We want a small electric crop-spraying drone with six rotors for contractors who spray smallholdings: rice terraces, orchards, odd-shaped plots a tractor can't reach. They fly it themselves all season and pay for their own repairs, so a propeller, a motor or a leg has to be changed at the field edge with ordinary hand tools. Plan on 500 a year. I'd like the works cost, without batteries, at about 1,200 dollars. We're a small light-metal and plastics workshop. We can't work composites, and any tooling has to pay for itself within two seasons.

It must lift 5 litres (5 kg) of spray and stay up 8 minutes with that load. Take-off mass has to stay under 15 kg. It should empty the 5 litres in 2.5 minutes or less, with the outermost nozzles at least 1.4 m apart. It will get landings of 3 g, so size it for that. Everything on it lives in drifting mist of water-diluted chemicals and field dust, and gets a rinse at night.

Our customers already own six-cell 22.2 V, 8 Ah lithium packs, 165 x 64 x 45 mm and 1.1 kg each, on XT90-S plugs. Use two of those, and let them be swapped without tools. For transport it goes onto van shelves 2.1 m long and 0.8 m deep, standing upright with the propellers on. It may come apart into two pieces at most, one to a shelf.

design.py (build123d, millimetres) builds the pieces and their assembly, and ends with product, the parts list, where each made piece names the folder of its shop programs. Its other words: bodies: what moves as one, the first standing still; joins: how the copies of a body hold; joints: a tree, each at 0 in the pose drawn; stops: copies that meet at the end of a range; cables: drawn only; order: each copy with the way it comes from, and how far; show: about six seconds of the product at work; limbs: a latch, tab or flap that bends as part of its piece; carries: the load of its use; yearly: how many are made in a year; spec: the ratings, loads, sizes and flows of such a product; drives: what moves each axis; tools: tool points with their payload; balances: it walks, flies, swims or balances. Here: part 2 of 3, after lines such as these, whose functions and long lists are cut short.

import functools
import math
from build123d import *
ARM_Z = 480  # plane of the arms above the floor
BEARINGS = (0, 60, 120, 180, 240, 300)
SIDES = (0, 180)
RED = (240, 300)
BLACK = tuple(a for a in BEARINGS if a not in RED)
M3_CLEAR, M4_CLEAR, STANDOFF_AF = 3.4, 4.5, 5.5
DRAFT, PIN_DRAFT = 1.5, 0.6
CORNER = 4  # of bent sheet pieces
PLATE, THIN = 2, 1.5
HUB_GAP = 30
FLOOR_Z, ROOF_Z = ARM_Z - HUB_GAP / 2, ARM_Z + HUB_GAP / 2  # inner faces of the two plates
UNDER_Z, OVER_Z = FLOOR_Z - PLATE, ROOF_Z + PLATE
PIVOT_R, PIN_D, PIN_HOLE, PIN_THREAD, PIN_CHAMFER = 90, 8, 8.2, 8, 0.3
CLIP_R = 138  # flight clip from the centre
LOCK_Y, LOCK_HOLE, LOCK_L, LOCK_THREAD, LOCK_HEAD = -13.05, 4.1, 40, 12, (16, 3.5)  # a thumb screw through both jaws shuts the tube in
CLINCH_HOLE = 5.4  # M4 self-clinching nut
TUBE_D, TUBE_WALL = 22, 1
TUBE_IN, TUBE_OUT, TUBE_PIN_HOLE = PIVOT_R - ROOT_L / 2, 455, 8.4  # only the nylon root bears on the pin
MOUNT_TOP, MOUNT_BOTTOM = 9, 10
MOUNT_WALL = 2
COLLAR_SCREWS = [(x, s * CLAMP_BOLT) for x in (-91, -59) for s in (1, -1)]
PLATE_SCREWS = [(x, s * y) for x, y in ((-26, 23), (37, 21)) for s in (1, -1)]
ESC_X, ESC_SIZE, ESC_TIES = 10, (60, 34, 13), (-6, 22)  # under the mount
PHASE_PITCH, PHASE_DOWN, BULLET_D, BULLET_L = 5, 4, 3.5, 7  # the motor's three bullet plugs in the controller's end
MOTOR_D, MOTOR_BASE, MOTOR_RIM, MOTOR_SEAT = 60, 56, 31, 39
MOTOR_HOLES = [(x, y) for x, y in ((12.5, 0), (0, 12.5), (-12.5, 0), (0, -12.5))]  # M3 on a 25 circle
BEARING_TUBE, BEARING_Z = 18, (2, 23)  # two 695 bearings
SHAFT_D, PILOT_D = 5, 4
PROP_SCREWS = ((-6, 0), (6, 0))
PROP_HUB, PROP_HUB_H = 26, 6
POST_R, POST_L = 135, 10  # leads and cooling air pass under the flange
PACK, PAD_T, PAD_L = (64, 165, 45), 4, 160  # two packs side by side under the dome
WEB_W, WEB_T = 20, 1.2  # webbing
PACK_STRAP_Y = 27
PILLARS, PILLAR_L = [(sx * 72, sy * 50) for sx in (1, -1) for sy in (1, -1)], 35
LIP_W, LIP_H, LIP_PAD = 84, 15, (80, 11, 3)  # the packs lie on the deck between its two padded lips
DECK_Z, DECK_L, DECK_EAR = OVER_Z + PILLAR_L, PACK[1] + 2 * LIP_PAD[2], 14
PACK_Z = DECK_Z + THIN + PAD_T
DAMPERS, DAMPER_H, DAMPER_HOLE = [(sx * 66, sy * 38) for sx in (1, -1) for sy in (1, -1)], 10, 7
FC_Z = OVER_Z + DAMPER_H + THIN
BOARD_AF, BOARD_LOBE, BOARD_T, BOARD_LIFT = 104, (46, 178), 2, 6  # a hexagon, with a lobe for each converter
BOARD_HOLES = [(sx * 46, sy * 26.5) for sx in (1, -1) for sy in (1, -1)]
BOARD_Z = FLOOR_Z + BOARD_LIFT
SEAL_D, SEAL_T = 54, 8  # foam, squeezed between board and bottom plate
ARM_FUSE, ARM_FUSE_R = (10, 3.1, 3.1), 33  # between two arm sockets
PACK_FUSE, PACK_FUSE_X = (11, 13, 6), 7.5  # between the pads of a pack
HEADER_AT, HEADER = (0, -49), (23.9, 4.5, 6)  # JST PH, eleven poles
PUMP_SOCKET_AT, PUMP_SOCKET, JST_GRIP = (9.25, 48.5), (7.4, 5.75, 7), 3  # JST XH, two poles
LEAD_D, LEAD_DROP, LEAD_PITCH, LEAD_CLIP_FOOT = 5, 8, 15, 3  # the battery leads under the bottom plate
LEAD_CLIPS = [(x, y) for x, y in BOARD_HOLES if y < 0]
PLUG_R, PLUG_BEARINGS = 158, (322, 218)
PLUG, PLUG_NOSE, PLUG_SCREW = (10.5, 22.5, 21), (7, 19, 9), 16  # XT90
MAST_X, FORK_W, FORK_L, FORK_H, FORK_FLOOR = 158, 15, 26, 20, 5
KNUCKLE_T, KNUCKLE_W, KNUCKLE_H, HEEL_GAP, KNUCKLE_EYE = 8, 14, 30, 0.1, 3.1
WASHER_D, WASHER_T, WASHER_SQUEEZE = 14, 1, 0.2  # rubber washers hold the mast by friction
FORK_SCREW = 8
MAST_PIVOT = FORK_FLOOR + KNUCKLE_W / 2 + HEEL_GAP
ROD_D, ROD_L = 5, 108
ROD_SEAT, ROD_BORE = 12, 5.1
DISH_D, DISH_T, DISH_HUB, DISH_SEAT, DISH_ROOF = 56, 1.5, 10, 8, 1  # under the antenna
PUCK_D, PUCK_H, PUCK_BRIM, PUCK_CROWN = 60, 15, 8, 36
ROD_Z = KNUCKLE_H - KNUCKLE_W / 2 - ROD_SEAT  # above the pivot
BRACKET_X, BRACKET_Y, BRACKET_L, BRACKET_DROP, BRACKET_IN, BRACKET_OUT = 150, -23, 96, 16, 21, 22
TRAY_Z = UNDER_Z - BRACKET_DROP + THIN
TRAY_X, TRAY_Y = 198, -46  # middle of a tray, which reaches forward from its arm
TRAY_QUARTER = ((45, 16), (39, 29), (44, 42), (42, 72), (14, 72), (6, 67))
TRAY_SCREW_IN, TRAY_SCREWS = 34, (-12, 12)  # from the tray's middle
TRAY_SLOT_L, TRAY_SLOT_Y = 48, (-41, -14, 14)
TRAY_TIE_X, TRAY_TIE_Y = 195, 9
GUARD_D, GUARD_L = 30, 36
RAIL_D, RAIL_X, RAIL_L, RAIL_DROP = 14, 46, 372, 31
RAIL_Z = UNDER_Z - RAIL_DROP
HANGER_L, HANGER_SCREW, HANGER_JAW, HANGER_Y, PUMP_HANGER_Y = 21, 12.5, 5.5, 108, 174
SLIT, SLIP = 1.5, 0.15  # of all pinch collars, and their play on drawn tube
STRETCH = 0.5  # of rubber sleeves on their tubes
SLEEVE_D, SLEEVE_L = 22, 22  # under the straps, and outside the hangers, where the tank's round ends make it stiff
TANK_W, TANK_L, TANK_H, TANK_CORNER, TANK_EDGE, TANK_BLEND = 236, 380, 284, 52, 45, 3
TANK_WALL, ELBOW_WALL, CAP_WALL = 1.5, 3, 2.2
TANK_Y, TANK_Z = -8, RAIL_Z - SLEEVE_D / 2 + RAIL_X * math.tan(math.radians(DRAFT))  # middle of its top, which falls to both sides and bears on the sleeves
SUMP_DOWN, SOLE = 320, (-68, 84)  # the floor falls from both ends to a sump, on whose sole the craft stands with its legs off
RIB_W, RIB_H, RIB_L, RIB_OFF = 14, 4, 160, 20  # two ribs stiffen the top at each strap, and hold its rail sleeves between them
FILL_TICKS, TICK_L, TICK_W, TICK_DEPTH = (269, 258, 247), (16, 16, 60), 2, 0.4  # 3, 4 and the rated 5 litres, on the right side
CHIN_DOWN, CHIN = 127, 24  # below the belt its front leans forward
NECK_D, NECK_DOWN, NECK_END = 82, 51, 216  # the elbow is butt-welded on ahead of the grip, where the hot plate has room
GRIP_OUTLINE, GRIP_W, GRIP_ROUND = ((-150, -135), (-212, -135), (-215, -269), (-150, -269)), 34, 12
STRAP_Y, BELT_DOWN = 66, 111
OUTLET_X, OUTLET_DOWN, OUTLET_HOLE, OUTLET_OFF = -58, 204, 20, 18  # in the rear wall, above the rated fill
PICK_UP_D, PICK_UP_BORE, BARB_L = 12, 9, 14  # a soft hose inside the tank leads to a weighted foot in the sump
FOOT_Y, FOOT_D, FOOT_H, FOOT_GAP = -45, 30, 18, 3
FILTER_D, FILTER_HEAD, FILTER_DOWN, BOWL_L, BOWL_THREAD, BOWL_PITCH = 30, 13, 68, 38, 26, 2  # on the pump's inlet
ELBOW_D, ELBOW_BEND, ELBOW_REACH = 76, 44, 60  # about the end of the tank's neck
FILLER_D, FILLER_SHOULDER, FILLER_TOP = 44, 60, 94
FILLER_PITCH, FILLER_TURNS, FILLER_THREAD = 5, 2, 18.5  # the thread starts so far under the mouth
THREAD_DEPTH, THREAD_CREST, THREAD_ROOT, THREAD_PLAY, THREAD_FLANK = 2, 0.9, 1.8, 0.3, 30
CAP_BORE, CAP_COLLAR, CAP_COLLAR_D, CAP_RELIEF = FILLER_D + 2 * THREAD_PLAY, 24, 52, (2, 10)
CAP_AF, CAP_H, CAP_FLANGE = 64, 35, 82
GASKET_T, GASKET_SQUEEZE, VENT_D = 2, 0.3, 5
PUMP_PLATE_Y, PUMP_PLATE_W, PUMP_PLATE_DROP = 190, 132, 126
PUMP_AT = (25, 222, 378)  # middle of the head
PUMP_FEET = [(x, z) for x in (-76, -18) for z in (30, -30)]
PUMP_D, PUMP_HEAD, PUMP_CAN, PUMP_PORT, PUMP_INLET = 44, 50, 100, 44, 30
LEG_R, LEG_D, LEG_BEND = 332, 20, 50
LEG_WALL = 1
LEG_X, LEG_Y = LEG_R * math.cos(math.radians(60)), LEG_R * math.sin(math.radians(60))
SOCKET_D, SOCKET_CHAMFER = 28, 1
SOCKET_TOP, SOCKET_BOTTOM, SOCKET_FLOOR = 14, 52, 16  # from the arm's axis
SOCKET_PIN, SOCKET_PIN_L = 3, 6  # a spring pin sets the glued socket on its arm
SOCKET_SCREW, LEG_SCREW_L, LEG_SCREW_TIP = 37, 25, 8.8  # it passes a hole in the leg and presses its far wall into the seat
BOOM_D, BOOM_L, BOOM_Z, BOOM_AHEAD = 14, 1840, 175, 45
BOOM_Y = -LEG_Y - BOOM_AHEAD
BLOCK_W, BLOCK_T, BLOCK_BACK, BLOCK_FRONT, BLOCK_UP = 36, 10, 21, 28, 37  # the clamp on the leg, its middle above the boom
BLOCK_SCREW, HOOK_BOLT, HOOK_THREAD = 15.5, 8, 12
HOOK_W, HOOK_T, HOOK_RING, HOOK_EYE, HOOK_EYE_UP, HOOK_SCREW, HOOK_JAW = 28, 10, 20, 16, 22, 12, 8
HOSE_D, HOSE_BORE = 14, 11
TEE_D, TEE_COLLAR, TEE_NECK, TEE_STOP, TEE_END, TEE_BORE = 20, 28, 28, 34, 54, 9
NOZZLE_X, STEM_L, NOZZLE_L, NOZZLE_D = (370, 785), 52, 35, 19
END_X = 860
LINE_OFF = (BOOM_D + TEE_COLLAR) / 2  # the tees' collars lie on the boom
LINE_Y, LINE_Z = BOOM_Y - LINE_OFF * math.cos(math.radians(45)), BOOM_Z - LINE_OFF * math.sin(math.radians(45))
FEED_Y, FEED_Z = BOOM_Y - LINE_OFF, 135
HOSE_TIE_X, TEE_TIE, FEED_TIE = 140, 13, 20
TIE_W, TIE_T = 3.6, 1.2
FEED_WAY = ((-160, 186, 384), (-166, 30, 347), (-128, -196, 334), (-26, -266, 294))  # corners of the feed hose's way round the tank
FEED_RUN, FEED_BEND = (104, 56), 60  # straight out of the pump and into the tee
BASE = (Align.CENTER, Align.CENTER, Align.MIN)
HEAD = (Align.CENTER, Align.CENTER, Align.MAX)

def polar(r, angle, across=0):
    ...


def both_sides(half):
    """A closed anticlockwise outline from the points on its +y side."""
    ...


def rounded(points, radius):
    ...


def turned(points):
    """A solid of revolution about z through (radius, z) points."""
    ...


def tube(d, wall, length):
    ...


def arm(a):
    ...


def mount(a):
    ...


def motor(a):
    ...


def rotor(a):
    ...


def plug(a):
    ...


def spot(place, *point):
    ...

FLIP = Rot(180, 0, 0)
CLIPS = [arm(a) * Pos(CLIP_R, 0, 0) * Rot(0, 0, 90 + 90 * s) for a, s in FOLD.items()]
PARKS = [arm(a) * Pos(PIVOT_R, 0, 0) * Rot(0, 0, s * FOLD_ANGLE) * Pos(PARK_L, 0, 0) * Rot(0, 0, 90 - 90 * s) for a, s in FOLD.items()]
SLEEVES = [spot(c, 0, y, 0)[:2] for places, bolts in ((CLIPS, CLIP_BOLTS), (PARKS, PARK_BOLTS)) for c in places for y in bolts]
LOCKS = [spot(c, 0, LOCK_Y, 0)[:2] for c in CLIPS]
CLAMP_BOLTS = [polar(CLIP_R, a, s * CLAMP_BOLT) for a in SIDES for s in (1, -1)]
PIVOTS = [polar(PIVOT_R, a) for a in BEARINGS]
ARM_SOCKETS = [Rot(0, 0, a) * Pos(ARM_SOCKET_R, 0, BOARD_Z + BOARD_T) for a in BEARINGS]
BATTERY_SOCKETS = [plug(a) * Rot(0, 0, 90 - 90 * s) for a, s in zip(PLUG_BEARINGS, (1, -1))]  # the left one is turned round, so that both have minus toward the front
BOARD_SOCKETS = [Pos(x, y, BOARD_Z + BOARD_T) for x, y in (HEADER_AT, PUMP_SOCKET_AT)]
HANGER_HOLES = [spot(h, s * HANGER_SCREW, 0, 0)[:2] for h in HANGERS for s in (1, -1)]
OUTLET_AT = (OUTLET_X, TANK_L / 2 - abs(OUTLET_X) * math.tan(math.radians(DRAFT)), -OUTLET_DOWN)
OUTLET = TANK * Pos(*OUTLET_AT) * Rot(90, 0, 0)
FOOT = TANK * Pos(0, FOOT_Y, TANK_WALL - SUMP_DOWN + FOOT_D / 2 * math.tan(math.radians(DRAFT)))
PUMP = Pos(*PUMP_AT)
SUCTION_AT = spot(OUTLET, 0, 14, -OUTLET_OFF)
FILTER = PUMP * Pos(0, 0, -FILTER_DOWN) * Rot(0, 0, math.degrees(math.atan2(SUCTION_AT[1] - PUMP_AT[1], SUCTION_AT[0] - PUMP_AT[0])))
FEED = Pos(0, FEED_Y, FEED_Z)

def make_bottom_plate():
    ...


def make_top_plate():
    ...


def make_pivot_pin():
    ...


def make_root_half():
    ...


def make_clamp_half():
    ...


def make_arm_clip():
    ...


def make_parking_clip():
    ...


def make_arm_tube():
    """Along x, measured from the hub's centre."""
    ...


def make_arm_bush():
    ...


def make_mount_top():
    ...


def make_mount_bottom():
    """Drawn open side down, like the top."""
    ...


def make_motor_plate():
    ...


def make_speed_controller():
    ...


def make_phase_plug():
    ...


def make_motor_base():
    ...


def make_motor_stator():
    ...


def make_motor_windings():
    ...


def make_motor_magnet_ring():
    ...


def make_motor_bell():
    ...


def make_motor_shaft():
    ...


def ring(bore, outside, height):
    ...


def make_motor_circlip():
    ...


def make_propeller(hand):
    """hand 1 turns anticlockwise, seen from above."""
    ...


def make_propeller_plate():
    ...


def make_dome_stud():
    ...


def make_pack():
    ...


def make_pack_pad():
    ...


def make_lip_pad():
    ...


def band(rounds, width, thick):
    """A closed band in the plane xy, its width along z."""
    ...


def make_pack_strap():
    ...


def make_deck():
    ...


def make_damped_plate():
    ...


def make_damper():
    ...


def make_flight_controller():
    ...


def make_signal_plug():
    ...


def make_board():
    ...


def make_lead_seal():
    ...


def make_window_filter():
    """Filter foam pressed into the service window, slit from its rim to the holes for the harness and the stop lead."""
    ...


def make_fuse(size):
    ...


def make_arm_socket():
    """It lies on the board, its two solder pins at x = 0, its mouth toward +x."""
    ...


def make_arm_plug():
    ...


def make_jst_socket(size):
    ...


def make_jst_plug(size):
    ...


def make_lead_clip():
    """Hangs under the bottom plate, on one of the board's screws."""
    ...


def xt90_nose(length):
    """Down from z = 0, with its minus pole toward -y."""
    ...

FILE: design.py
def make_battery_socket():
    """XT90 panel socket under the bottom plate; z = 0 is that plate's top, its leads are laid toward the hub's centre."""
    with BuildPart() as socket:
        with BuildSketch():
            RectangleRounded(*PLUG[:2], 1.5)
        extrude(amount=-15)
        with BuildSketch(Plane.XY.offset(-PLATE)):
            SlotOverall(2 * PLUG_SCREW + 8, PLUG[0] + 3, rotation=90)
            with Locations((0, PLUG_SCREW), (0, -PLUG_SCREW)):
                Circle(1.5, mode=Mode.SUBTRACT)
        extrude(amount=-4.5)
        add(xt90_nose(PLUG_NOSE[2]), mode=Mode.SUBTRACT)
    return socket.part


def make_battery_plug():
    with BuildPart() as piece:
        Box(*PLUG, align=BASE)
        chamfer(piece.edges().filter_by(Axis.Z).group_by(Axis.Y)[0], 3)  # the XT90's key
        chamfer(piece.edges().group_by(Axis.Z)[-1], 0.8)
        with Locations(*[(s * PLUG[0] / 2, 1, z) for s in (1, -1) for z in (4, 7, 10)]):
            Box(1, 14, 1.2, mode=Mode.SUBTRACT)  # finger grooves
        add(xt90_nose(PLUG_NOSE[2] - 0.5))
    return piece.part


# Antenna mast
def fork_section():
    with BuildSketch() as section:
        Rectangle(FORK_W, FORK_H, align=(Align.CENTER, Align.MIN))
        with Locations((0, FORK_FLOOR)):
            Rectangle(KNUCKLE_T + 2 * (WASHER_T - WASHER_SQUEEZE), FORK_H, align=(Align.CENTER, Align.MIN), mode=Mode.SUBTRACT)
        fillet(section.vertices().group_by(Axis.Y)[-1], 0.8)
    return section.sketch


def make_mast_fork():
    with BuildPart() as fork:
        extrude(Plane.XZ * fork_section(), amount=FORK_L / 2, both=True)
        with Locations((0, 0, MAST_PIVOT)):
            Cylinder(1.6, 2 * FORK_W, rotation=(0, 90, 0), mode=Mode.SUBTRACT)
        with Locations((0, FORK_SCREW), (0, -FORK_SCREW)):
            Cylinder(1.5, 2 * FORK_H, mode=Mode.SUBTRACT)  # M3
    return fork.part


def knuckle_outline():
    """The square heel stops the mast upright, the round one lets it fold back."""
    w = KNUCKLE_W / 2
    with BuildSketch() as outline:
        with Locations((0, KNUCKLE_H / 2 - w)):
            Rectangle(KNUCKLE_W, KNUCKLE_H)
        fillet(outline.vertices().sort_by_distance((w, -w))[0], w)
    return outline.sketch


def make_mast_knuckle():
    with BuildPart() as knuckle:
        extrude(Plane.YZ * knuckle_outline(), amount=KNUCKLE_T / 2, both=True)
        Cylinder(KNUCKLE_EYE / 2, 2 * KNUCKLE_T, rotation=(0, 90, 0), mode=Mode.SUBTRACT)
        with Locations((0, 0, ROD_Z)):
            Cylinder(ROD_BORE / 2, ROD_SEAT, align=BASE, mode=Mode.SUBTRACT)
    return knuckle.part


def make_mast_rod():
    with BuildPart() as rod:
        Cylinder(ROD_D / 2, ROD_L, align=BASE)
    return rod.part


def make_antenna_dish():
    """The rod ends at z = 0."""
    r, hub = DISH_D / 2, DISH_HUB / 2
    return turned(((0, 0), (ROD_BORE / 2, 0), (ROD_BORE / 2, -DISH_SEAT), (hub - 0.5, -DISH_SEAT), (hub, 0.5 - DISH_SEAT), (hub, DISH_ROOF), (r, DISH_ROOF), (r, DISH_ROOF + DISH_T), (0, DISH_ROOF + DISH_T)))


def make_antenna():
    r, crown = PUCK_D / 2, PUCK_CROWN / 2
    with BuildPart() as puck:
        with BuildSketch(Plane.XZ) as side:
            Polygon((0, 0), (r, 0), (r, PUCK_BRIM - 2), (crown + 1, PUCK_BRIM + 1), (crown, PUCK_H), (0, PUCK_H), align=None)
            fillet(side.vertices().filter_by(lambda v: v.X > 1), 2)
        revolve()
    return puck.part


# Side trays
def bracket_holes(side):
    """Two for the side arm's clamp bolts and two for the tray; side is 1 on the right and -1 on the left."""
    return CLAMP_BOLTS[:2] + [(TRAY_X - TRAY_SCREW_IN, side * (TRAY_Y + y)) for y in TRAY_SCREWS]


def make_tray_bracket(side):
    """Measured from the hub's centre, with x outward."""
    x, low = BRACKET_X, -BRACKET_DROP
    with BuildPart() as bracket:
        with BuildSketch(Plane.XZ.offset(-side * BRACKET_Y)) as section:
            Polygon((x - BRACKET_IN, 0), (x - BRACKET_IN, -THIN), (x - THIN, -THIN), (x - THIN, low), (x + BRACKET_OUT, low), (x + BRACKET_OUT, low + THIN), (x, low + THIN), (x, 0), align=None)
            for corner, radius in (((x, 0), 2 * THIN), ((x - THIN, -THIN), THIN), ((x - THIN, low), 2 * THIN), ((x, low + THIN), THIN)):
                fillet(section.vertices().sort_by_distance(corner)[0], radius)
        extrude(amount=BRACKET_L / 2, both=True)
        fillet(bracket.edges().filter_by(Axis.Z).filter_by(lambda e: e.length < 2 * THIN), CORNER)
        with Locations(*bracket_holes(side)):
            Cylinder(M3_CLEAR / 2, 4 * BRACKET_DROP, mode=Mode.SUBTRACT)
    return bracket.part


def make_tray():
    """The right one, about its middle; the left one is the same, turned over."""
    half = TRAY_QUARTER + tuple((-x, y) for x, y in reversed(TRAY_QUARTER))
    with BuildPart() as tray:
        with BuildSketch():
            add(rounded(half + tuple((-x, -y) for x, y in half), 7))
            with Locations(*[(8, y) for y in TRAY_SLOT_Y]):
                SlotOverall(TRAY_SLOT_L, 5, mode=Mode.SUBTRACT)  # for straps
            with GridLocations(68, 116, 2, 2):
                SlotOverall(16, 6, rotation=90, mode=Mode.SUBTRACT)
            with Locations(*[(TRAY_TIE_X - TRAY_X, s * (TRAY_TIE_Y + TIE_T / 2) - TRAY_Y) for s in (1, -1)]):
                SlotOverall(8, 3, mode=Mode.SUBTRACT)
            with Locations(*[(-TRAY_SCREW_IN, y) for y in TRAY_SCREWS]):
                Circle(M3_CLEAR / 2, mode=Mode.SUBTRACT)
        extrude(amount=THIN / 2, both=True)
    return tray.part


def tie(rounds, head, tail=0):
    """A cable tie in the plane xy; head is where its ratchet stands out along its own z."""
    with BuildPart() as piece:
        add(band(rounds, TIE_W, TIE_T))
        with Locations(head):
            Box(6, 6, 4.6, align=BASE)
            if tail:
                Box(TIE_T, TIE_W, tail, align=BASE)
    return piece.part


def head_on(x, y, r, angle):
    return Plane((*(Vector(x, y) + Vector(polar(r + 0.3, angle))),), x_dir=polar(1, angle + 90), z_dir=polar(1, angle)).location


def make_tray_tie():
    low = TRAY_Z - ARM_Z + 0.1
    return tie([(0, 0, TUBE_D / 2), (0.1 - TRAY_TIE_Y, low, 0.1), (TRAY_TIE_Y - 0.1, low, 0.1)], head_on(0, 0, TUBE_D / 2, 90), 18)


def make_controller_tie():
    y, low, top = ESC_SIZE[1] / 2, 3 - ESC_SIZE[2], MOUNT_WALL - 0.1
    return tie([(y - 3, low, 3), (y - 0.1, top, 0.1), (0.1 - y, top, 0.1), (3 - y, low, 3)], head_on(y - 3, low, 3, -20))


def make_spray_tie(apart, radius):
    return tie([(0, 0, BOOM_D / 2), (apart, 0, radius)], head_on(0, 0, BOOM_D / 2, -125))


def make_tube_guard():
    return tube(GUARD_D, (GUARD_D - TUBE_D + STRETCH) / 2, GUARD_L)


# Rails, tank and pump
def make_rail():
    return tube(RAIL_D, TUBE_WALL, RAIL_L)


def make_rail_sleeve():
    return tube(SLEEVE_D, (SLEEVE_D - RAIL_D + STRETCH) / 2, SLEEVE_L)


def hanger_section(bore):
    out, top = HANGER_SCREW + 3.5, RAIL_DROP
    with BuildSketch() as section:
        add(rounded(((-out, top), (-out, top - 8), (-9.5, top - 10), (-9.5, -5), (-5, -9.5), (5, -9.5), (8, -HANGER_JAW), (out, -HANGER_JAW), (out, top)), 2))
        add(rounded(((-7, 9), (out - 2, 9), (out - 2, top - 8), (8.5, top - 8), (8.5, top - 2.5), (-7, top - 2.5)), 2), mode=Mode.SUBTRACT)
        Circle(bore / 2, mode=Mode.SUBTRACT)
    return section.sketch


def make_rail_hanger():
    with BuildPart() as hanger:
        extrude(Plane.XZ * hanger_section(RAIL_D + SLIP), amount=HANGER_L / 2, both=True)
        Box(2 * HANGER_SCREW, HANGER_L, SLIT, align=(Align.MIN, Align.CENTER, Align.CENTER), mode=Mode.SUBTRACT)
        with Locations((HANGER_SCREW, 0), (-HANGER_SCREW, 0)):
            Cylinder(1.5, 4 * RAIL_DROP, mode=Mode.SUBTRACT)  # M3
        with Locations((HANGER_SCREW, 0)):
            Cylinder(M3_CLEAR / 2, RAIL_DROP, align=HEAD, mode=Mode.SUBTRACT)  # for the pinch screw
    return hanger.part


def pillow(outline, width, edge, inset):
    """A side outline drawn out both ways along x, with draft and round edges."""
    with BuildPart() as solid:
        extrude(Plane.YZ * (offset(outline, -inset, mode=Mode.PRIVATE) if inset else outline), amount=width / 2 - inset, both=True, taper=DRAFT)
        ends = solid.faces().filter_by(Axis.X)
        fillet([e for f in ends for e in f.edges()], edge - inset)
    return solid.part


@functools.cache
def tank_form(inset, neck_end):
    """The tank as a solid, inset from its outside; z = 0 is its top."""
    y = TANK_L / 2
    side = rounded(((-y, 0), (-y, -CHIN_DOWN), (-y - CHIN, -TANK_H), (SOLE[0], -SUMP_DOWN), (SOLE[1], -SUMP_DOWN), (y, -TANK_H), (y, 0)), TANK_CORNER)
    shell, grip = pillow(side, TANK_W, TANK_EDGE, inset), pillow(rounded(GRIP_OUTLINE, GRIP_ROUND + 4), GRIP_W, GRIP_ROUND, inset)
    rib = pillow(rounded(both_sides(((-RIB_W / 2, 15), (RIB_W / 2, 15))), RIB_W / 2 - 0.5), RIB_L, 4, inset)
    with BuildPart() as form:
        add(shell)
        add(grip)
        fillet(form.edges(Select.NEW), TANK_BLEND + inset)
        with BuildSketch(Plane.XZ.offset(neck_end)):
            with Locations((0, -NECK_DOWN)):
                Circle(NECK_D / 2 - inset)
        extrude(amount=100 - neck_end)
        fillet(form.edges(Select.NEW), TANK_BLEND + inset)
        with Locations(*[(0, s * STRAP_Y + t * RIB_OFF - TANK_Y, RIB_H - 15) for s in (1, -1) for t in (1, -1)]):
            add(rib)
        fillet(form.edges(Select.NEW), TANK_BLEND + inset)
        if not inset:
            for down, length in zip(FILL_TICKS, TICK_L):
                with Locations((TANK_W / 2, 0, -down)):
                    Box(2 * TICK_DEPTH, length, TICK_W, mode=Mode.SUBTRACT)
    return form.part


def make_tank():
    outside, inside = tank_form(0, NECK_END), tank_form(TANK_WALL, NECK_END + 5)
    with BuildPart() as tank:
        add(outside)
        add(inside, mode=Mode.SUBTRACT)
        with Locations(OUTLET_AT):
            Cylinder(OUTLET_HOLE / 2, 20, rotation=(90, 0, 0), mode=Mode.SUBTRACT)
    return tank.part


TANK_IN = TANK_W / 2 - TANK_EDGE  # centres of the tank's round edges: across, and in from its faces
TANK_OFF = TANK_IN * math.tan(math.radians(DRAFT)) + TANK_EDGE / math.cos(math.radians(DRAFT))


def strap(rounds, buckle):
    with BuildPart() as piece:
        add(band(rounds, WEB_W, WEB_T))
        with Locations(buckle):
            Box(7, 32, WEB_W + 6, align=(Align.MIN, Align.CENTER, Align.CENTER))  # cam buckle
    return piece.part


def make_tank_strap():
    r = SLEEVE_D / 2
    right = [(TANK_IN, TANK_OFF - SUMP_DOWN, TANK_EDGE), (TANK_W / 2 + WEB_T - 30, -BELT_DOWN, 30), (TANK_IN, -TANK_OFF, TANK_EDGE), (RAIL_X, RAIL_Z - TANK_Z, r)]
    return strap([(0, 30 - SUMP_DOWN, 30)] + right + [(-x, y, r) for x, y, r in reversed(right)], (TANK_W / 2 + WEB_T, -BELT_DOWN - 60, 0))


def make_tank_belt():
    y = TANK_L / 2 - TANK_OFF
    half = [(0, 30 - TANK_L / 2, 30), (TANK_IN, -y, TANK_EDGE), (TANK_IN, y, TANK_EDGE)]
    return strap(half + [(-x, -y, r) for x, y, r in half], (TANK_W / 2 + 0.5, 0, 0))


def reducer(wide, narrow, heights, inset):
    """A round duct along z that narrows between the middle two of its four heights, inset from its outside."""
    start, low, high, end = heights
    with BuildPart() as duct:
        with BuildSketch(Plane.XZ) as side:
            Polygon((-10, start - inset), (wide, start - inset), (wide, low), (narrow, high), (narrow, end + inset), (-10, end + inset), align=None)
            fillet(side.vertices().filter_by(lambda v: start < v.Y < end), 7)
            if inset:
                offset(amount=-inset)
            split(bisect_by=Plane.YZ)
        revolve()
    return duct.part


def ridge(root, crest, start, half_turns):
    """A right-handed trapezoidal thread that stands out from the radius root; it starts on +y."""
    base = crest / 2 + (THREAD_DEPTH + 0.3) * math.tan(math.radians(THREAD_FLANK))
    with BuildPart() as helix:
        with BuildLine() as path:
            Helix(FILLER_PITCH, FILLER_PITCH / 2, root)
        with BuildSketch(Plane.XZ):
            Polygon(*both_sides(((root - 0.3, base), (root + THREAD_DEPTH, crest / 2))), align=None)
        half_turn = sweep(path=path.line, is_frenet=True, mode=Mode.PRIVATE)
        with Locations(*[Pos(0, 0, start + k * FILLER_PITCH / 2) * Rot(0, 0, 90 + 180 * k) for k in half_turns]):
            add(half_turn)
    return helix.part


def elbow_form(inset, past=0):
    """The filler elbow as a solid, inset from its outside; at the origin it is butt-welded to the tank's neck on a hot plate."""
    r, start = ELBOW_D / 2 - inset, ELBOW_REACH - ELBOW_BEND
    mouth = reducer(NECK_D / 2, ELBOW_D / 2, (-past, start - 14, start - 3, start), inset)
    filler = reducer(ELBOW_D / 2, FILLER_D / 2, (ELBOW_BEND, FILLER_SHOULDER - 9, FILLER_SHOULDER, FILLER_TOP + past), inset)
    helix = ridge(FILLER_D / 2, THREAD_CREST, FILLER_TOP - FILLER_THREAD, range(2 * FILLER_TURNS))
    with BuildPart() as form:
        add(mouth, rotation=(90, 0, 0))
        with BuildSketch(Plane.XZ.offset(start)):
            Circle(r)
        revolve(axis=Axis((0, -start, ELBOW_BEND), (-1, 0, 0)), revolution_arc=90)
        with Locations((0, -ELBOW_REACH, 0)):
            add(filler)
            if not inset:
                add(helix)
    return form.part


def make_filler_elbow():
    outside, inside = elbow_form(0), elbow_form(ELBOW_WALL, 2)
    with BuildPart() as elbow:
        add(outside)
        add(inside, mode=Mode.SUBTRACT)
    return elbow.part


def cap_skin():
    """z = 0 is the underside of the cap's crown."""
    low = CAP_WALL - CAP_H
    with BuildPart() as skin:
        with BuildSketch(Plane.XY.offset(low)) as hexagon:
            RegularPolygon(CAP_AF / 2 + 0.5, 6, major_radius=False)
            fillet(hexagon.vertices(), 5)
        extrude(amount=CAP_H, taper=1)
        fillet(skin.edges().group_by(Axis.Z)[-1], 2)
        with Locations((0, 0, low)):
            Cylinder(CAP_FLANGE / 2, 2.8, align=BASE)
    return skin.part


def cap_blank():
    """As moulded, with a plain collar."""
    low, r, outside = CAP_WALL - CAP_H, CAP_BORE / 2, CAP_COLLAR_D / 2
    with BuildPart() as cap:
        add(cap_skin())
        with BuildPart(mode=Mode.SUBTRACT) as hollow:
            with BuildSketch(Plane.XY.offset(low)) as hexagon:
                RegularPolygon(CAP_AF / 2 + 0.5 - CAP_WALL, 6, major_radius=False)
                fillet(hexagon.vertices(), 5 - CAP_WALL)
            extrude(amount=-low, taper=1)
            fillet(hollow.edges().group_by(Axis.Z)[-1], 0.8)
        add(turned(((r - 0.3, 0), (r, -CAP_COLLAR), (outside - 0.3, -CAP_COLLAR), (outside, 0))))  # collar
        add(turned(((VENT_D / 2, 0), (VENT_D / 2, -3), (VENT_D / 2 + 1.5, -3), (VENT_D / 2 + 1.6, 0))))  # seat of the vent
        Cylinder(0.75, 10, mode=Mode.SUBTRACT)
    return cap.part


# Done up, the cap's teeth bear under the neck's ridge, so that all the thread's play lies above it
CAP_LIFT = (THREAD_ROOT - THREAD_CREST) / 2 + THREAD_PLAY * math.tan(math.radians(THREAD_FLANK)) - 0.02
CAP_THREAD = GASKET_SQUEEZE - GASKET_T - FILLER_THREAD + CAP_LIFT  # height of the cap's groove on +y


def make_filler_cap():
    r, (seat, relief) = CAP_BORE / 2, CAP_RELIEF
    groove = ridge(r, THREAD_ROOT, CAP_THREAD, range(-3, 2 * FILLER_TURNS + 1))
    with BuildPart() as cap:
        add(cap_blank())
        add(turned(((r - 1, -seat), (r + THREAD_DEPTH + 0.1, -seat), (r + THREAD_DEPTH + 0.1, -relief), (r, -relief), (r, -CAP_COLLAR), (r - 1, -CAP_COLLAR))), mode=Mode.SUBTRACT)  # bore and relief
        add(groove, mode=Mode.SUBTRACT)  # the thread is turned
    return cap.part


def make_cap_gasket():
    return ring(FILLER_D - 10, CAP_BORE, GASKET_T)  # a tight fit in the collar


def make_vent_valve():
    """Two ring barbs grip its seat in the cap."""
    r = VENT_D / 2
    return turned(((1.2, 0), (1.2, -4), (0, -8), (0, -9), (1, -9), (r, -4), (r, -2.6), (r + 0.4, -2.6), (r, -1.4), (r + 0.4, -1.4), (r - 0.2, 0)))


def make_outlet_grommet():
    r = OUTLET_HOLE / 2
    return turned(((7, -2), (12.5, -2), (12.5, 0), (r, 0), (r, TANK_WALL), (r + 0.7, TANK_WALL), (r - 0.5, TANK_WALL + 3), (7, TANK_WALL + 3)))


def make_outlet_elbow():
    """Its hose tail stands in the tank, along z; its push-in socket looks along y."""
    tail = PICK_UP_BORE / 2 + 0.1
    with BuildPart() as elbow:
        add(turned(((0, -30), (10, -30), (10, -2), (7.5, -2), (7.5, TANK_WALL + 3.3), (8.1, TANK_WALL + 3.3), (7.5, TANK_WALL + 7), (7.5, 10), (tail, 10), (tail, 10 + BARB_L), (0, 10 + BARB_L))))  # a barb stands behind the seal
        with Locations((0, 0, -OUTLET_OFF)):
            Cylinder(11, 34, rotation=(-90, 0, 0), align=BASE)
            Cylinder(TEE_BORE / 2, 34, rotation=(-90, 0, 0), align=BASE, mode=Mode.SUBTRACT)
            with Locations((0, 14, 0)):
                Cylinder(HOSE_D / 2, 20, rotation=(-90, 0, 0), align=BASE, mode=Mode.SUBTRACT)
        with Locations((0, 0, -23)):
            Cylinder(tail - 1, 50, align=BASE, mode=Mode.SUBTRACT)
    return elbow.part


def make_pick_up_foot():
    """It stands on its toes and sucks from under its sole; its hose tail looks along y."""
    tail, axis = PICK_UP_BORE / 2 + 0.1, FOOT_H - PICK_UP_D / 2
    with BuildPart() as foot:
        add(turned(((0, FOOT_GAP), (FOOT_D / 2, FOOT_GAP), (FOOT_D / 2, FOOT_H - 1), (FOOT_D / 2 - 1, FOOT_H), (0, FOOT_H))))
        with PolarLocations(FOOT_D / 2 - 1.5, 4):
            Cylinder(1.2, FOOT_GAP, align=BASE)
        with Locations((0, 0, axis)):
            Cylinder(tail, FOOT_D / 2 + BARB_L, rotation=(-90, 0, 0), align=BASE)
            Cylinder(tail - 1, FOOT_D / 2 + BARB_L, rotation=(-90, 0, 0), align=BASE, mode=Mode.SUBTRACT)
        Cylinder(7, axis + tail - 1, align=BASE, mode=Mode.SUBTRACT)
    return foot.part


def make_line_filter():
    """Its stem is pushed into the pump; the liquid comes in along x, falls into the bowl and rises through the screen."""
    r, h, top = FILTER_D / 2, FILTER_HEAD, FILTER_DOWN - PUMP_INLET
    with BuildPart() as head:
        add(turned(((0, 6 - h - BOWL_L), (8, 6 - h - BOWL_L), (8, -h - 8), (BOWL_THREAD / 2, -h - 8), (BOWL_THREAD / 2, -h), (r, -h), (r, h - 2), (r - 2, h), (HOSE_D / 2, h), (HOSE_D / 2, top), (0, top))))
        Cylinder(11, 34, rotation=(0, 90, 0), align=BASE)
        with Locations((14, 0, 0)):
            Cylinder(HOSE_D / 2, 20, rotation=(0, 90, 0), align=BASE, mode=Mode.SUBTRACT)
        with Locations((8, 0, 0)):
            Cylinder(TEE_BORE / 2, 8, rotation=(0, 90, 0), align=BASE, mode=Mode.SUBTRACT)
        add(turned(((8, 5), (11, 5), (11, -h - 8), (8, -h - 8))), mode=Mode.SUBTRACT)
        add(turned(((0, 8 - h - BOWL_L), (6.5, 8 - h - BOWL_L), (6.5, 5), (TEE_BORE / 2, 8), (TEE_BORE / 2, top), (0, top))), mode=Mode.SUBTRACT)
        with Locations((0, 0, -h - BOWL_L / 2 - 1)):
            with PolarLocations(7, 4):
                Box(4, 7, 18, mode=Mode.SUBTRACT)
    return head.part


def make_filter_bowl():
    r = FILTER_D / 2
    return turned(((0, -BOWL_L), (r - 3, -BOWL_L), (r - 1, 2 - BOWL_L), (r - 1, -11), (r + 1, -10), (r + 1, 0), (BOWL_THREAD / 2, 0), (BOWL_THREAD / 2, -9), (r - 3, -10), (r - 3, 2 - BOWL_L), (0, 2 - BOWL_L)))


def make_pump_bracket():
    """In plan where it hangs; z = 0 is the top of the hangers."""
    y, front = PUMP_PLATE_Y, PUMP_HANGER_Y - 10
    feet = [(PUMP_AT[0] + x, PUMP_AT[2] + z - UNDER_Z) for x, z in PUMP_FEET]
    with BuildPart() as bracket:
        with BuildSketch(Plane.YZ) as side:
            Polygon((front, 0), (y, 0), (y, -PUMP_PLATE_DROP), (y + PLATE, -PUMP_PLATE_DROP), (y + PLATE, PLATE), (front, PLATE), align=None)
            for corner, radius in (((y, 0), PLATE), ((y + PLATE, PLATE), 2 * PLATE)):
                fillet(side.vertices().sort_by_distance(corner)[0], radius)
        extrude(amount=PUMP_PLATE_W / 2, both=True)
        fillet(bracket.edges().filter_by(GeomType.LINE).filter_by(lambda e: e.length < 2 * PLATE), CORNER)
        with Locations(*HANGER_HOLES[8:]):
            Cylinder(M3_CLEAR / 2, 10, mode=Mode.SUBTRACT)
        with BuildSketch(Plane.XZ.offset(-y)):
            with Locations(*feet):
                Circle(M4_CLEAR / 2)
            with Locations((-22, -83), (37, -83)):
                RectangleRounded(40, 68, 10)
            with GridLocations(56, 0, 2, 1):
                with Locations((0, -26)):
                    RectangleRounded(46, 28, 10)
        extrude(amount=5, both=True, mode=Mode.SUBTRACT)
    return bracket.part


# The bought pump: its shaft runs along x, the origin is the middle of its head
def make_pump_motor():
    far, sole = -PUMP_HEAD / 2 - PUMP_CAN, PUMP_PLATE_Y + PLATE - PUMP_AT[1]
    with BuildPart() as can:
        with Locations((far, 0, 0)):
            Cylinder(PUMP_D / 2, PUMP_CAN, rotation=(0, 90, 0), align=BASE)
        fillet(can.edges().group_by(Axis.X)[0], 6)
        with Locations((sum(x for x, _ in PUMP_FEET) / 4 - 4, sole, 0)):
            Box(40, 12, 24, align=(Align.CENTER, Align.MIN, Align.CENTER))
        with BuildSketch(Plane.XZ.offset(-sole)):
            with Locations((sum(x for x, _ in PUMP_FEET) / 4, 0)):
                RectangleRounded(72, 74, 7)
            with Locations(*PUMP_FEET):
                Circle(M4_CLEAR / 2, mode=Mode.SUBTRACT)
        extrude(amount=-4)  # rubber foot
        with Locations((far + 10, 0, 0)):
            Cylinder(14, PUMP_CAN - 20, rotation=(0, 90, 0), align=BASE, mode=Mode.SUBTRACT)  # between the magnets
        with Locations((far + 4, 0, 0)):
            Cylinder(2.53, PUMP_CAN, rotation=(0, 90, 0), align=BASE, mode=Mode.SUBTRACT)  # sleeve bearings
    return can.part


def make_pump_armature():
    with BuildPart() as armature:
        add(turned(((0, 4.2), (2.5, 4.2), (2.5, 10.1), (6, 10.1), (6, 24), (11, 28), (13.4, 34), (13.4, 76), (11, 82), (4, 86), (4, PUMP_CAN - 10.1), (2.5, PUMP_CAN - 10.1), (2.5, PUMP_CAN + 12), (0, PUMP_CAN + 12))))
        with Locations((1.5, 0, PUMP_CAN + 3)):
            Cylinder(8, 7, align=BASE)  # eccentric, with its bearing
    return armature.part


def make_pump_head():
    h = PUMP_HEAD / 2
    with BuildPart() as head:
        Box(PUMP_HEAD, PUMP_HEAD - 2, PUMP_HEAD - 2)
        fillet(head.edges().filter_by(Axis.X), 7)
        with Locations((h, 0, 0)):
            Box(16, 26, 30, align=(Align.MIN, Align.CENTER, Align.CENTER))  # pressure switch
        with Locations(*[(h, y, z) for y in (18, -18) for z in (18, -18)]):
            Cylinder(3, 4, rotation=(0, 90, 0))  # heads of its screws
        with Locations((0, 0, -PUMP_PORT - 6)):
            Cylinder(11, 2 * PUMP_PORT + 17, align=BASE)
        with Locations((0, 0, PUMP_PORT)):
            Cylinder(11, 34, rotation=(0, -90, 0), align=BASE)
            Cylinder(TEE_BORE / 2, 34, rotation=(0, -90, 0), align=BASE, mode=Mode.SUBTRACT)
            with Locations((-14, 0, 0)):
                Cylinder(HOSE_D / 2, 20, rotation=(0, -90, 0), align=BASE, mode=Mode.SUBTRACT)
        Cylinder(TEE_BORE / 2, 2 * PUMP_PORT + 8, mode=Mode.SUBTRACT)  # through the valves and the pumping chamber
        with Locations((0, 0, -PUMP_INLET)):
            Cylinder(HOSE_D / 2, 21, align=HEAD, mode=Mode.SUBTRACT)
        with Locations((-h, 0, 0)):
            Cylinder(12, 15, rotation=(0, 90, 0), align=BASE, mode=Mode.SUBTRACT)  # the eccentric's room, behind the diaphragm
    return head.part


# Legs, boom and spray line
LEG_HOLES = [((0, s * LEG_Y, ARM_Z - SOCKET_SCREW), (*polar(1, 180 + s * 60), 0)) for s in (1, -1)]  # in the right leg, facing in along its two arms


def make_leg_frame():
    """The right one; the left one is the same, turned round."""
    top, low = ARM_Z - SOCKET_FLOOR, LEG_D / 2
    with BuildPart() as leg:
        with BuildLine() as line:
            FilletPolyline((0, -LEG_Y, top), (0, -LEG_Y, low), (0, LEG_Y, low), (0, LEG_Y, top), radius=LEG_BEND)
        with BuildSketch(Plane((0, -LEG_Y, top))):
            Circle(LEG_D / 2)
            Circle(LEG_D / 2 - LEG_WALL, mode=Mode.SUBTRACT)
        sweep(path=line.line)
        with Locations(*[Plane(at, z_dir=inward) for at, inward in LEG_HOLES]):
            Cylinder(M4_CLEAR / 2, LEG_D, align=BASE, mode=Mode.SUBTRACT)
    return leg.part


def make_leg_socket():
    """The arm passes along x, and the hub lies toward -x."""
    r, bore, c = SOCKET_D / 2, (LEG_D + SLIP) / 2, SOCKET_CHAMFER
    with BuildPart() as socket:
        add(turned(((0, -SOCKET_FLOOR), (bore, -SOCKET_FLOOR), (bore, c - SOCKET_BOTTOM), (bore + c, -SOCKET_BOTTOM), (r - c, -SOCKET_BOTTOM), (r, c - SOCKET_BOTTOM), (r, SOCKET_TOP - c), (r - c, SOCKET_TOP), (0, SOCKET_TOP))))
        Cylinder((TUBE_D + SLIP) / 2, 2 * SOCKET_D, rotation=(0, 90, 0), mode=Mode.SUBTRACT)
        Cylinder(SOCKET_PIN / 2, SOCKET_BOTTOM, align=HEAD, mode=Mode.SUBTRACT)
        with Locations((0, 0, -SOCKET_SCREW)):
            Cylinder(2, SOCKET_D, rotation=(0, -90, 0), align=BASE, mode=Mode.SUBTRACT)  # M4
    return socket.part


def block_outline(bore):
    with BuildSketch() as outline:
        add(rounded(((-BLOCK_W / 2, -BLOCK_FRONT), (BLOCK_W / 2, -BLOCK_FRONT), (BLOCK_W / 2, BLOCK_BACK), (-BLOCK_W / 2, BLOCK_BACK)), 3))
        Circle(bore / 2, mode=Mode.SUBTRACT)
    return outline.sketch


def make_leg_clamp():
    with BuildPart() as block:
        extrude(block_outline(LEG_D + SLIP), amount=BLOCK_T / 2, both=True)
        Box(SLIT, 2 * BLOCK_BACK, BLOCK_T, align=(Align.CENTER, Align.MIN, Align.CENTER), mode=Mode.SUBTRACT)
        with Locations(Pos(0, BLOCK_SCREW, 0) * Rot(0, 90, 0)):
            Cylinder(2, 2 * BLOCK_W, mode=Mode.SUBTRACT)  # M4
            Cylinder(M4_CLEAR / 2, BLOCK_W, align=BASE, mode=Mode.SUBTRACT)
        with Locations(*[Pos(s * HOOK_BOLT, -BLOCK_FRONT, 0) * Rot(90, 0, 0) for s in (1, -1)]):
            Cylinder(2, HOOK_THREAD, align=HEAD, mode=Mode.SUBTRACT)  # M4
            Cylinder(1.65, HOOK_THREAD + 3, align=HEAD, mode=Mode.SUBTRACT)
    return block.part


def hook_section(bore):
    """Seen along the boom, whose axis is the origin."""
    back, r = BOOM_AHEAD - BLOCK_FRONT, HOOK_RING / 2
    with BuildSketch() as section:
        add(rounded(((back, -HOOK_JAW), (back, BLOCK_UP + BLOCK_T / 2), (back - HOOK_T, BLOCK_UP + BLOCK_T / 2), (back - HOOK_T, 3), (0, 3), (0, -HOOK_JAW)), 1))
        Circle(r)
        Circle(bore / 2, mode=Mode.SUBTRACT)
    return section.sketch


def make_boom_hanger():
    with BuildPart() as hook:
        extrude(Plane.YZ * hook_section(BOOM_D + SLIP), amount=HOOK_W / 2, both=True)
        Box(HOOK_W, BOOM_AHEAD, SLIT, align=(Align.CENTER, Align.MIN, Align.CENTER), mode=Mode.SUBTRACT)
        with BuildSketch(Plane.XZ):
            with Locations((0, HOOK_EYE_UP)):
                Circle(HOOK_EYE / 2)
            with Locations((HOOK_BOLT, BLOCK_UP), (-HOOK_BOLT, BLOCK_UP)):
                Circle(M4_CLEAR / 2)
        extrude(amount=-BOOM_AHEAD, mode=Mode.SUBTRACT)
        with Locations((0, HOOK_SCREW, 0)):
            Cylinder(1.5, 2 * HOOK_EYE_UP, mode=Mode.SUBTRACT)  # M3
            Cylinder(M3_CLEAR / 2, HOOK_RING, align=HEAD, mode=Mode.SUBTRACT)
    return hook.part


def make_boom():
    return tube(BOOM_D, TUBE_WALL, BOOM_L)


def push_in(start=0):
    """One branch of a push-in fitting along z, without its bores."""
    r, c = TEE_D / 2, TEE_COLLAR / 2
    return turned(((0, start), (r, start), (r, TEE_NECK - 3), (c, TEE_NECK), (c, TEE_END - 8), (c - 3, TEE_END - 3), (c - 3, TEE_END), (0, TEE_END)))


def push_in_bore():
    return turned(((0, 0), (TEE_BORE / 2, 0), (TEE_BORE / 2, TEE_STOP), (HOSE_D / 2, TEE_STOP), (HOSE_D / 2, TEE_END - 0.8), (HOSE_D / 2 + 0.8, TEE_END), (0, TEE_END)))


def make_feed_tee():
    branch, bore, ways = push_in(), push_in_bore(), (Rot(0, 90, 0), Rot(0, -90, 0), Rot(0, 0, 0))
    with BuildPart() as tee:
        Sphere(TEE_D / 2 + 1.5)
        with Locations(*ways):
            add(branch)
        with Locations(*ways):
            add(bore, mode=Mode.SUBTRACT)
        Sphere(TEE_BORE / 2 + 1, mode=Mode.SUBTRACT)
    return tee.part

def make_nozzle_tee():
    branch, bore, ways = push_in(), push_in_bore(), (Rot(0, 90, 0), Rot(0, -90, 0))
    stem = turned(((0, 0), (0, -STEM_L - 8), (5, -STEM_L - 8), (5, -STEM_L), (6.5, -STEM_L), (6.5, -20), (8, -14), (8, 0)))
    with BuildPart() as tee:
        with Locations(*ways):
            add(branch)
        add(stem)
        with Locations(*ways):
            add(bore, mode=Mode.SUBTRACT)
        Cylinder(2.5, STEM_L + 8, align=HEAD, mode=Mode.SUBTRACT)
    return tee.part


def make_nozzle():
    r = NOZZLE_D / 2
    with BuildPart() as nozzle:
        add(turned(((5, 0), (5, -9), (3.5, -9), (3.5, 6 - NOZZLE_L), (0.75, 2 - NOZZLE_L), (0.75, -NOZZLE_L), (r - 4, -NOZZLE_L), (r - 2, 2 - NOZZLE_L), (r, -14), (r, -1), (r - 1, 0))))
        with PolarLocations(r + 0.3, 10):
            Cylinder(0.9, 26, mode=Mode.SUBTRACT)  # grip flutes
    return nozzle.part


def make_end_plug():
    c = TEE_COLLAR / 2
    return turned(((0, 20), (HOSE_D / 2, 20), (HOSE_D / 2, 0), (c - 3, 0), (c - 3, 3), (c, 8), (c, 26), (8, 32), (5, 56), (0, 56)))


def hose(path, outside=HOSE_D, bore=HOSE_BORE):
    with BuildPart() as piece:
        with BuildSketch(Plane(path @ 0, z_dir=path % 0)):
            Circle(outside / 2)
            Circle(bore / 2, mode=Mode.SUBTRACT)
        sweep(path=path)
    return piece.part


def make_feed_hose():
    start, end = Vector(spot(PUMP, -14, 0, PUMP_PORT)), Vector(spot(FEED, 0, 0, TEE_STOP))
    with BuildLine() as line:
        FilletPolyline(start, start + (-FEED_RUN[0], 0, 0), *FEED_WAY, end + (0, 0, FEED_RUN[1]), end, radius=FEED_BEND)
    return hose(line.wire())


def make_suction_hose():
    with BuildLine() as line:
        FilletPolyline(SUCTION_AT, (*SUCTION_AT[:2], FILTER.position.Z), spot(FILTER, 14, 0, 0), radius=52)
    return hose(line.wire())


def make_pick_up_hose():
    start, end = Vector(spot(OUTLET, 0, 0, 10)), Vector(spot(FOOT, 0, FOOT_D / 2, FOOT_H - PICK_UP_D / 2))
    with BuildLine() as line:
        FilletPolyline(start, start + (0, -45, 0), end + (0, 45, 0), end, radius=60)
    return hose(line.wire(), PICK_UP_D, PICK_UP_BORE)


LINK_RISE = math.hypot(LINE_Y - FEED_Y, LINE_Z - FEED_Z)
LINK_LEAN = -math.degrees(math.atan2(LINE_Y - FEED_Y, LINE_Z - FEED_Z))


def make_link_hose():
    with BuildLine() as line:
        Line((TEE_STOP, 0, 0), (TEE_END + 2, 0, 0))
        Spline((TEE_END + 2, 0, 0), (HOSE_TIE_X - 4, 0, LINK_RISE), tangents=((1, 0, 0), (1, 0, 0)))
        Line((HOSE_TIE_X - 4, 0, LINK_RISE), (NOZZLE_X[0] - TEE_STOP, 0, LINK_RISE))
    return hose(line.wire())


def make_branch_hose():
    return tube(HOSE_D, (HOSE_D - HOSE_BORE) / 2, NOZZLE_X[1] - NOZZLE_X[0] - 2 * TEE_STOP)


def make_end_hose():
    return tube(HOSE_D, (HOSE_D - HOSE_BORE) / 2, END_X + 20 - NOZZLE_X[1] - TEE_STOP)


# Standard parts
@functools.cache
def screw(kind, d, length):
    head, high, key = {"button": (1.9 * d, 0.55 * d, d / 1.55), "cap": (1.5 * d + 1, d, d / 2 + 1), "tapping": (5.5, 2.4, 0)}[kind]
    point = 2.3 if kind == "tapping" else 0.36
    crown = {"button": ((head / 2, 0.25), (0.44 * head, 0.5 * high), (0.25 * head, high)), "cap": ((head / 2, high - 0.3), (head / 2 - 0.3, high)), "tapping": ((head / 2, 1.4), (1.8, high))}[kind]
    blank = turned(((0, -length), (d / 2 - point / 2, -length), (d / 2, point - length), (d / 2, 0), (head / 2, 0), *crown, (0, high)))
    with BuildPart() as piece:
        add(blank)
        with BuildSketch(Plane.XY.offset(high)):
            if key:
                RegularPolygon(key / 2, 6, major_radius=False)
            else:
                Rectangle(3, 0.7)
                Rectangle(0.7, 3)
        extrude(amount=-0.6 * high, mode=Mode.SUBTRACT)
    return piece.part


@functools.cache
def lock_nut(d):
    across = {3: 5.5, 4: 7}[d]
    with BuildPart() as nut:
        with BuildSketch():
            RegularPolygon(across / 2, 6, major_radius=False)
        extrude(amount=0.8 * d)
        Cylinder(across / 2 - 0.2, d + 1, align=BASE)
        Cylinder(d / 2, d + 1, align=BASE, mode=Mode.SUBTRACT)
    return nut.part


def standoff(length, depth):
    with BuildPart() as piece:
        Cylinder(0.59 * STANDOFF_AF, length, align=BASE)
        chamfer(piece.edges().filter_by(GeomType.CIRCLE), 0.08 * STANDOFF_AF)
        with BuildSketch():
            RegularPolygon(STANDOFF_AF / 2, 6, major_radius=False, rotation=30)
        extrude(amount=length, mode=Mode.INTERSECT)
        with Locations((0, 0, 0), (0, 0, length - depth)):
            Cylinder(1.5, depth, align=BASE, mode=Mode.SUBTRACT)  # M3
    return piece.part


def make_clip_sleeve():
    with BuildPart() as sleeve:
        Cylinder(3, HUB_GAP, align=BASE)
        chamfer(sleeve.edges().filter_by(GeomType.CIRCLE), 0.3)
        Cylinder(1.5, HUB_GAP, align=BASE, mode=Mode.SUBTRACT)  # M3
    return sleeve.part


def make_lock_nut():
    """Self-clinching, M4; the sheet's face is z = 0."""
    return turned(((2, -0.9), (CLINCH_HOLE / 2, -0.9), (CLINCH_HOLE / 2, 0), (3.95, 0), (3.95, 2), (2, 2)))


def thumb_screw(d, length, head, high, collar=0):
    with BuildPart() as piece:
        add(turned(((0, -length), (d / 2 - 0.4, -length), (d / 2, 0.4 - length), (d / 2, 0), (d, 0), (d, collar + high), (0, collar + high))))
        with BuildSketch(Plane.XY.offset(collar)):
            Circle(head / 2)
            with PolarLocations(head / 2, 24):
                Rectangle(0.6, 0.6, rotation=45, mode=Mode.SUBTRACT)  # knurl
        extrude(amount=high)
    return piece.part


def make_socket_pin():
    with BuildPart() as pin:
        add(turned(((0.9, 0), (SOCKET_PIN / 2, 0), (SOCKET_PIN / 2, SOCKET_PIN_L - 0.5), (SOCKET_PIN / 2 - 0.3, SOCKET_PIN_L), (0.9, SOCKET_PIN_L))))
        Box(SOCKET_PIN, 0.4, SOCKET_PIN_L, align=(Align.MIN, Align.CENTER, Align.MIN), mode=Mode.SUBTRACT)
    return pin.part


def make_tube_plug():
    """The tube ends at z = 0; three ribs, 0.8 wider than its bore, grip it."""
    bore = RAIL_D - 2 * TUBE_WALL
    with BuildPart() as piece:
        Cylinder(RAIL_D / 2, 1.5, align=BASE)
        fillet(piece.edges().group_by(Axis.Z)[-1], 0.6)
        Cylinder(bore / 2 - 1.2, 10, align=HEAD)
        with Locations(*[(0, 0, -2.5 * k) for k in (1, 2, 3)]):
            Cylinder(bore / 2 + 0.4, 0.9, align=BASE)
        Cylinder(bore / 2 - 2.4, 10, align=HEAD, mode=Mode.SUBTRACT)
    return piece.part


if __name__ == "__main__":
    arm_tube, root_half, clamp_half, clip, pin = make_arm_tube(), make_root_half(), make_clamp_half(), make_arm_clip(), make_pivot_pin()
    mount_top, mount_bottom, motor_plate, controller, controller_tie = make_mount_top(), make_mount_bottom(), make_motor_plate(), make_speed_controller(), make_controller_tie()
    base, stator, windings, magnets, bell, shaft, circlip = make_motor_base(), make_motor_stator(), make_motor_windings(), make_motor_magnet_ring(), make_motor_bell(), make_motor_shaft(), make_motor_circlip()
    outer_ring, inner_ring, left_hand, right_hand, propeller_plate = ring(7.7, 13, 4), ring(SHAFT_D, 7.6, 4), make_propeller(-1), make_propeller(1), make_propeller_plate()
    pack, pack_strap, pillar, damper, signal_plug, socket, battery_plug = make_pack(), make_pack_strap(), standoff(PILLAR_L, 8), make_damper(), make_signal_plug(), make_battery_socket(), make_battery_plug()
    tray, tray_tie, hanger, rail, sleeve, tank_strap = make_tray(), make_tray_tie(), make_rail_hanger(), make_rail(), make_rail_sleeve(), make_tank_strap()
    leg, leg_socket, leg_clamp, boom_hanger = make_leg_frame(), make_leg_socket(), make_leg_clamp(), make_boom_hanger()
    tee, nozzle, end_plug, link_hose, branch_hose, end_hose = make_nozzle_tee(), make_nozzle(), make_end_plug(), make_link_hose(), make_branch_hose(), make_end_hose()
    tee_tie, hose_tie, feed_tie = make_spray_tie(LINE_OFF, TEE_D / 2), make_spray_tie(LINE_OFF, HOSE_D / 2), make_spray_tie(math.hypot(LINE_OFF, BOOM_Z - FEED_Z), TEE_D / 2)
    post, spacer, clip_sleeve, bush, lead_clip, tube_plug = standoff(POST_L, POST_L / 2), ring(3.2, 6, BOARD_LIFT), make_clip_sleeve(), make_arm_bush(), make_lead_clip(), make_tube_plug()
    parking_clip, lock_screw, clinch_nut, stud, socket_pin, phase_plug = make_parking_clip(), thumb_screw(4, LOCK_L, *LOCK_HEAD), make_lock_nut(), make_dome_stud(), make_socket_pin(), make_phase_plug()
    arm_socket, arm_plug, lip_pad = make_arm_socket(), make_arm_plug(), make_lip_pad()
    arm_fuse, pack_fuse = make_fuse(ARM_FUSE), make_fuse(PACK_FUSE)
    across_x, across_y = Plane.YZ.location, Plane.XZ.location
    on_boom = lambda x, y, z: Pos(x, BOOM_Y, BOOM_Z) * across_x * Rot(0, 0, math.degrees(math.atan2(z - BOOM_Z, y - BOOM_Y)))
    assembly = Compound(children=[
        Pos(0, 0, UNDER_Z) * make_bottom_plate(),  # Bottom plate-1
        Pos(0, 0, ROOF_Z) * make_top_plate(),  # Top plate-1
        *[Pos(x, y, ARM_Z) * pin for x, y in PIVOTS],  # Pivot pin
        *[Pos(x, y, ARM_Z) * f * Pos(0, 0, HUB_GAP / 2 + PLATE) * screw("button", 4, 8) for f in (FLIP, Pos()) for x, y in PIVOTS],  # Pivot screw
        *[c * clip for c in CLIPS],  # Arm clip
        *[c * parking_clip for c in PARKS],  # Parking clip
        *[Pos(x, y, FLOOR_Z) * clip_sleeve for x, y in SLEEVES],  # Clip sleeve
        *[Pos(x, y, ARM_Z) * f * Pos(0, 0, HUB_GAP / 2 + PLATE) * screw("button", 3, 8) for f in (FLIP, Pos()) for x, y in SLEEVES],  # Sleeve screw
        *[Pos(x, y, OVER_Z) * clinch_nut for x, y in LOCKS],  # Lock nut
        *[Pos(x, y, UNDER_Z) * FLIP * lock_screw for x, y in LOCKS],  # Lock screw
        *[arm(a) * Pos(CLIP_R, 0, 0) * f * clamp_half for f in (FLIP, Pos()) for a in SIDES],  # Clamp half
        *[Pos(x, y, OVER_Z) * screw("cap", 3, 40) for x, y in CLAMP_BOLTS],  # Hub bolt
        *[Pos(x, y, UNDER_Z - THIN) * FLIP * lock_nut(3) for x, y in CLAMP_BOLTS],  # Hub nut
        *[arm(a) * arm_tube for a in BEARINGS],  # Arm tube
        *[arm(a) * Pos(TUBE_IN, 0, 0) * Rot(0, 90, 0) * bush for a in BEARINGS],  # Arm bush
        *[arm(a) * Pos(PIVOT_R, 0, 0) * f * root_half for a in BEARINGS for f in (FLIP, Pos())],  # Root half
        *[mount(a) * FLIP * mount_bottom for a in BLACK],  # Black mount bottom
        *[mount(a) * FLIP * mount_bottom for a in RED],  # Red mount bottom
        *[mount(a) * mount_top for a in BLACK],  # Black mount top
        *[mount(a) * mount_top for a in RED],  # Red mount top
        *[mount(a) * Pos(0, 0, MOUNT_TOP) * motor_plate for a in BEARINGS],  # Motor plate
        *[motor(a) * Pos(x, y) * screw("tapping", 2.9, 19) for a in BEARINGS for x, y in COLLAR_SCREWS + PLATE_SCREWS],  # Mount screw
        *[mount(a) * Pos(ESC_X, 0, -MOUNT_BOTTOM) * controller for a in BEARINGS],  # Speed controller
        *[mount(a) * Pos(ESC_X - ESC_SIZE[0] / 2, k * PHASE_PITCH, -MOUNT_BOTTOM - PHASE_DOWN) * Rot(0, -90, 0) * phase_plug for a in BEARINGS for k in (-1, 0, 1)],  # Phase plug
        *[mount(a) * Pos(x, 0, -MOUNT_BOTTOM) * across_x * controller_tie for a in BEARINGS for x in ESC_TIES],  # Controller tie
        *[motor(a) * Pos(x, y, -PLATE) * FLIP * screw("button", 3, 6) for a in BEARINGS for x, y in MOTOR_HOLES],  # Motor screw
        *[motor(a) * base for a in BEARINGS],  # Motor base
        *[motor(a) * stator for a in BEARINGS],  # Motor stator
        *[motor(a) * windings for a in BEARINGS],  # Motor windings
        *[motor(a) * Pos(0, 0, z) * outer_ring for a in BEARINGS for z in BEARING_Z],  # Motor bearing outer ring
        *[rotor(a) * Pos(0, 0, z) * inner_ring for a in BEARINGS for z in BEARING_Z],  # Motor bearing inner ring
        *[rotor(a) * shaft for a in BEARINGS],  # Motor shaft
        *[rotor(a) * Pos(0, 0, BEARING_Z[0] - 0.7) * circlip for a in BEARINGS],  # Motor circlip
        *[rotor(a) * magnets for a in BEARINGS],  # Motor magnet ring
        *[rotor(a) * bell for a in BEARINGS],  # Motor bell
        *[rotor(a) * Pos(0, 0, MOTOR_SEAT) * right_hand for a in BEARINGS[0::2]],  # Anticlockwise propeller
        *[rotor(a) * Pos(0, 0, MOTOR_SEAT) * left_hand for a in BEARINGS[1::2]],  # Clockwise propeller
        *[rotor(a) * Pos(0, 0, MOTOR_SEAT + PROP_HUB_H) * propeller_plate for a in BEARINGS],  # Propeller plate
        *[rotor(a) * Pos(x, y, MOTOR_SEAT + PROP_HUB_H + PLATE) * screw("button", 3, 12) for a in BEARINGS for x, y in PROP_SCREWS],  # Propeller screw
        Pos(0, 0, BOARD_Z) * make_board(),  # Distribution board-1
        Pos(0, 0, FLOOR_Z + (BOARD_LIFT - SEAL_T) / 2) * make_lead_seal(),  # Lead seal-1
        *[p * arm_socket for p in ARM_SOCKETS],  # Arm socket
        *[p * arm_plug for p in ARM_SOCKETS],  # Arm plug
        BOARD_SOCKETS[0] * make_jst_socket(HEADER),  # Harness socket-1
        BOARD_SOCKETS[0] * make_jst_plug(HEADER),  # Harness plug-1
        BOARD_SOCKETS[1] * make_jst_socket(PUMP_SOCKET),  # Pump socket-1
        BOARD_SOCKETS[1] * make_jst_plug(PUMP_SOCKET),  # Pump plug-1
        *[Rot(0, 0, a + 30) * Pos(ARM_FUSE_R, 0, BOARD_Z + BOARD_T) * arm_fuse for a in BEARINGS],  # Arm fuse
        *[Pos(s * PACK_FUSE_X, 0, BOARD_Z + BOARD_T) * pack_fuse for s in (1, -1)],  # Pack fuse
        Pos(0, 0, ROOF_Z - PLATE) * make_window_filter(),  # Window filter-1
        *[Pos(x, y, FLOOR_Z) * spacer for x, y in BOARD_HOLES],  # Board spacer
        *[Pos(x, y, BOARD_Z + BOARD_T) * screw("button", 3, 16) for x, y in BOARD_HOLES if (x, y) not in LEAD_CLIPS],  # Board screw
        *[Pos(x, y, BOARD_Z + BOARD_T) * screw("button", 3, 20) for x, y in LEAD_CLIPS],  # Lead clip screw
        *[Pos(x, y, UNDER_Z) * lead_clip for x, y in LEAD_CLIPS],  # Lead clip
        *[Pos(x, y, UNDER_Z - LEAD_CLIP_FOOT * ((x, y) in LEAD_CLIPS)) * FLIP * lock_nut(3) for x, y in BOARD_HOLES],  # Board nut
        *[p * socket for p in BATTERY_SOCKETS],  # Battery socket
        *[plug(a) * Pos(0, s * PLUG_SCREW, 0) * screw("button", 3, 6) for a in PLUG_BEARINGS for s in (1, -1)],  # Socket screw
        *[p * battery_plug for p in BATTERY_SOCKETS],  # Battery plug
        Pos(0, 0, DECK_Z + THIN) * make_pack_pad(),  # Pack pad-1
        *[Rot(0, 0, a) * Pos(0, DECK_L / 2, DECK_Z + LIP_H - LIP_PAD[1] / 2) * across_y * lip_pad for a in SIDES],  # Lip pad
        *[Pos(s * PACK[0] / 2, 0, PACK_Z) * pack for s in (1, -1)],  # Battery pack
        *[Pos(0, s * PACK_STRAP_Y, DECK_Z) * across_y * pack_strap for s in (1, -1)],  # Pack strap
        *[Pos(x, y, OVER_Z) * pillar for x, y in PILLARS],  # Pillar
        *[p * screw("button", 3, 8) for p in [Pos(x, y, ROOF_Z) * FLIP for x, y in PILLARS] + [Pos(x, y, DECK_Z + THIN) for x, y in PILLARS]],  # Pillar screw
        Pos(0, 0, DECK_Z) * make_deck(),  # Deck-1
        *[Pos(x, y, OVER_Z) * damper for x, y in DAMPERS],  # Damper
        Pos(0, 0, FC_Z - THIN) * make_damped_plate(),  # Damped plate-1
        Pos(0, 0, FC_Z) * make_flight_controller(),  # Flight controller-1
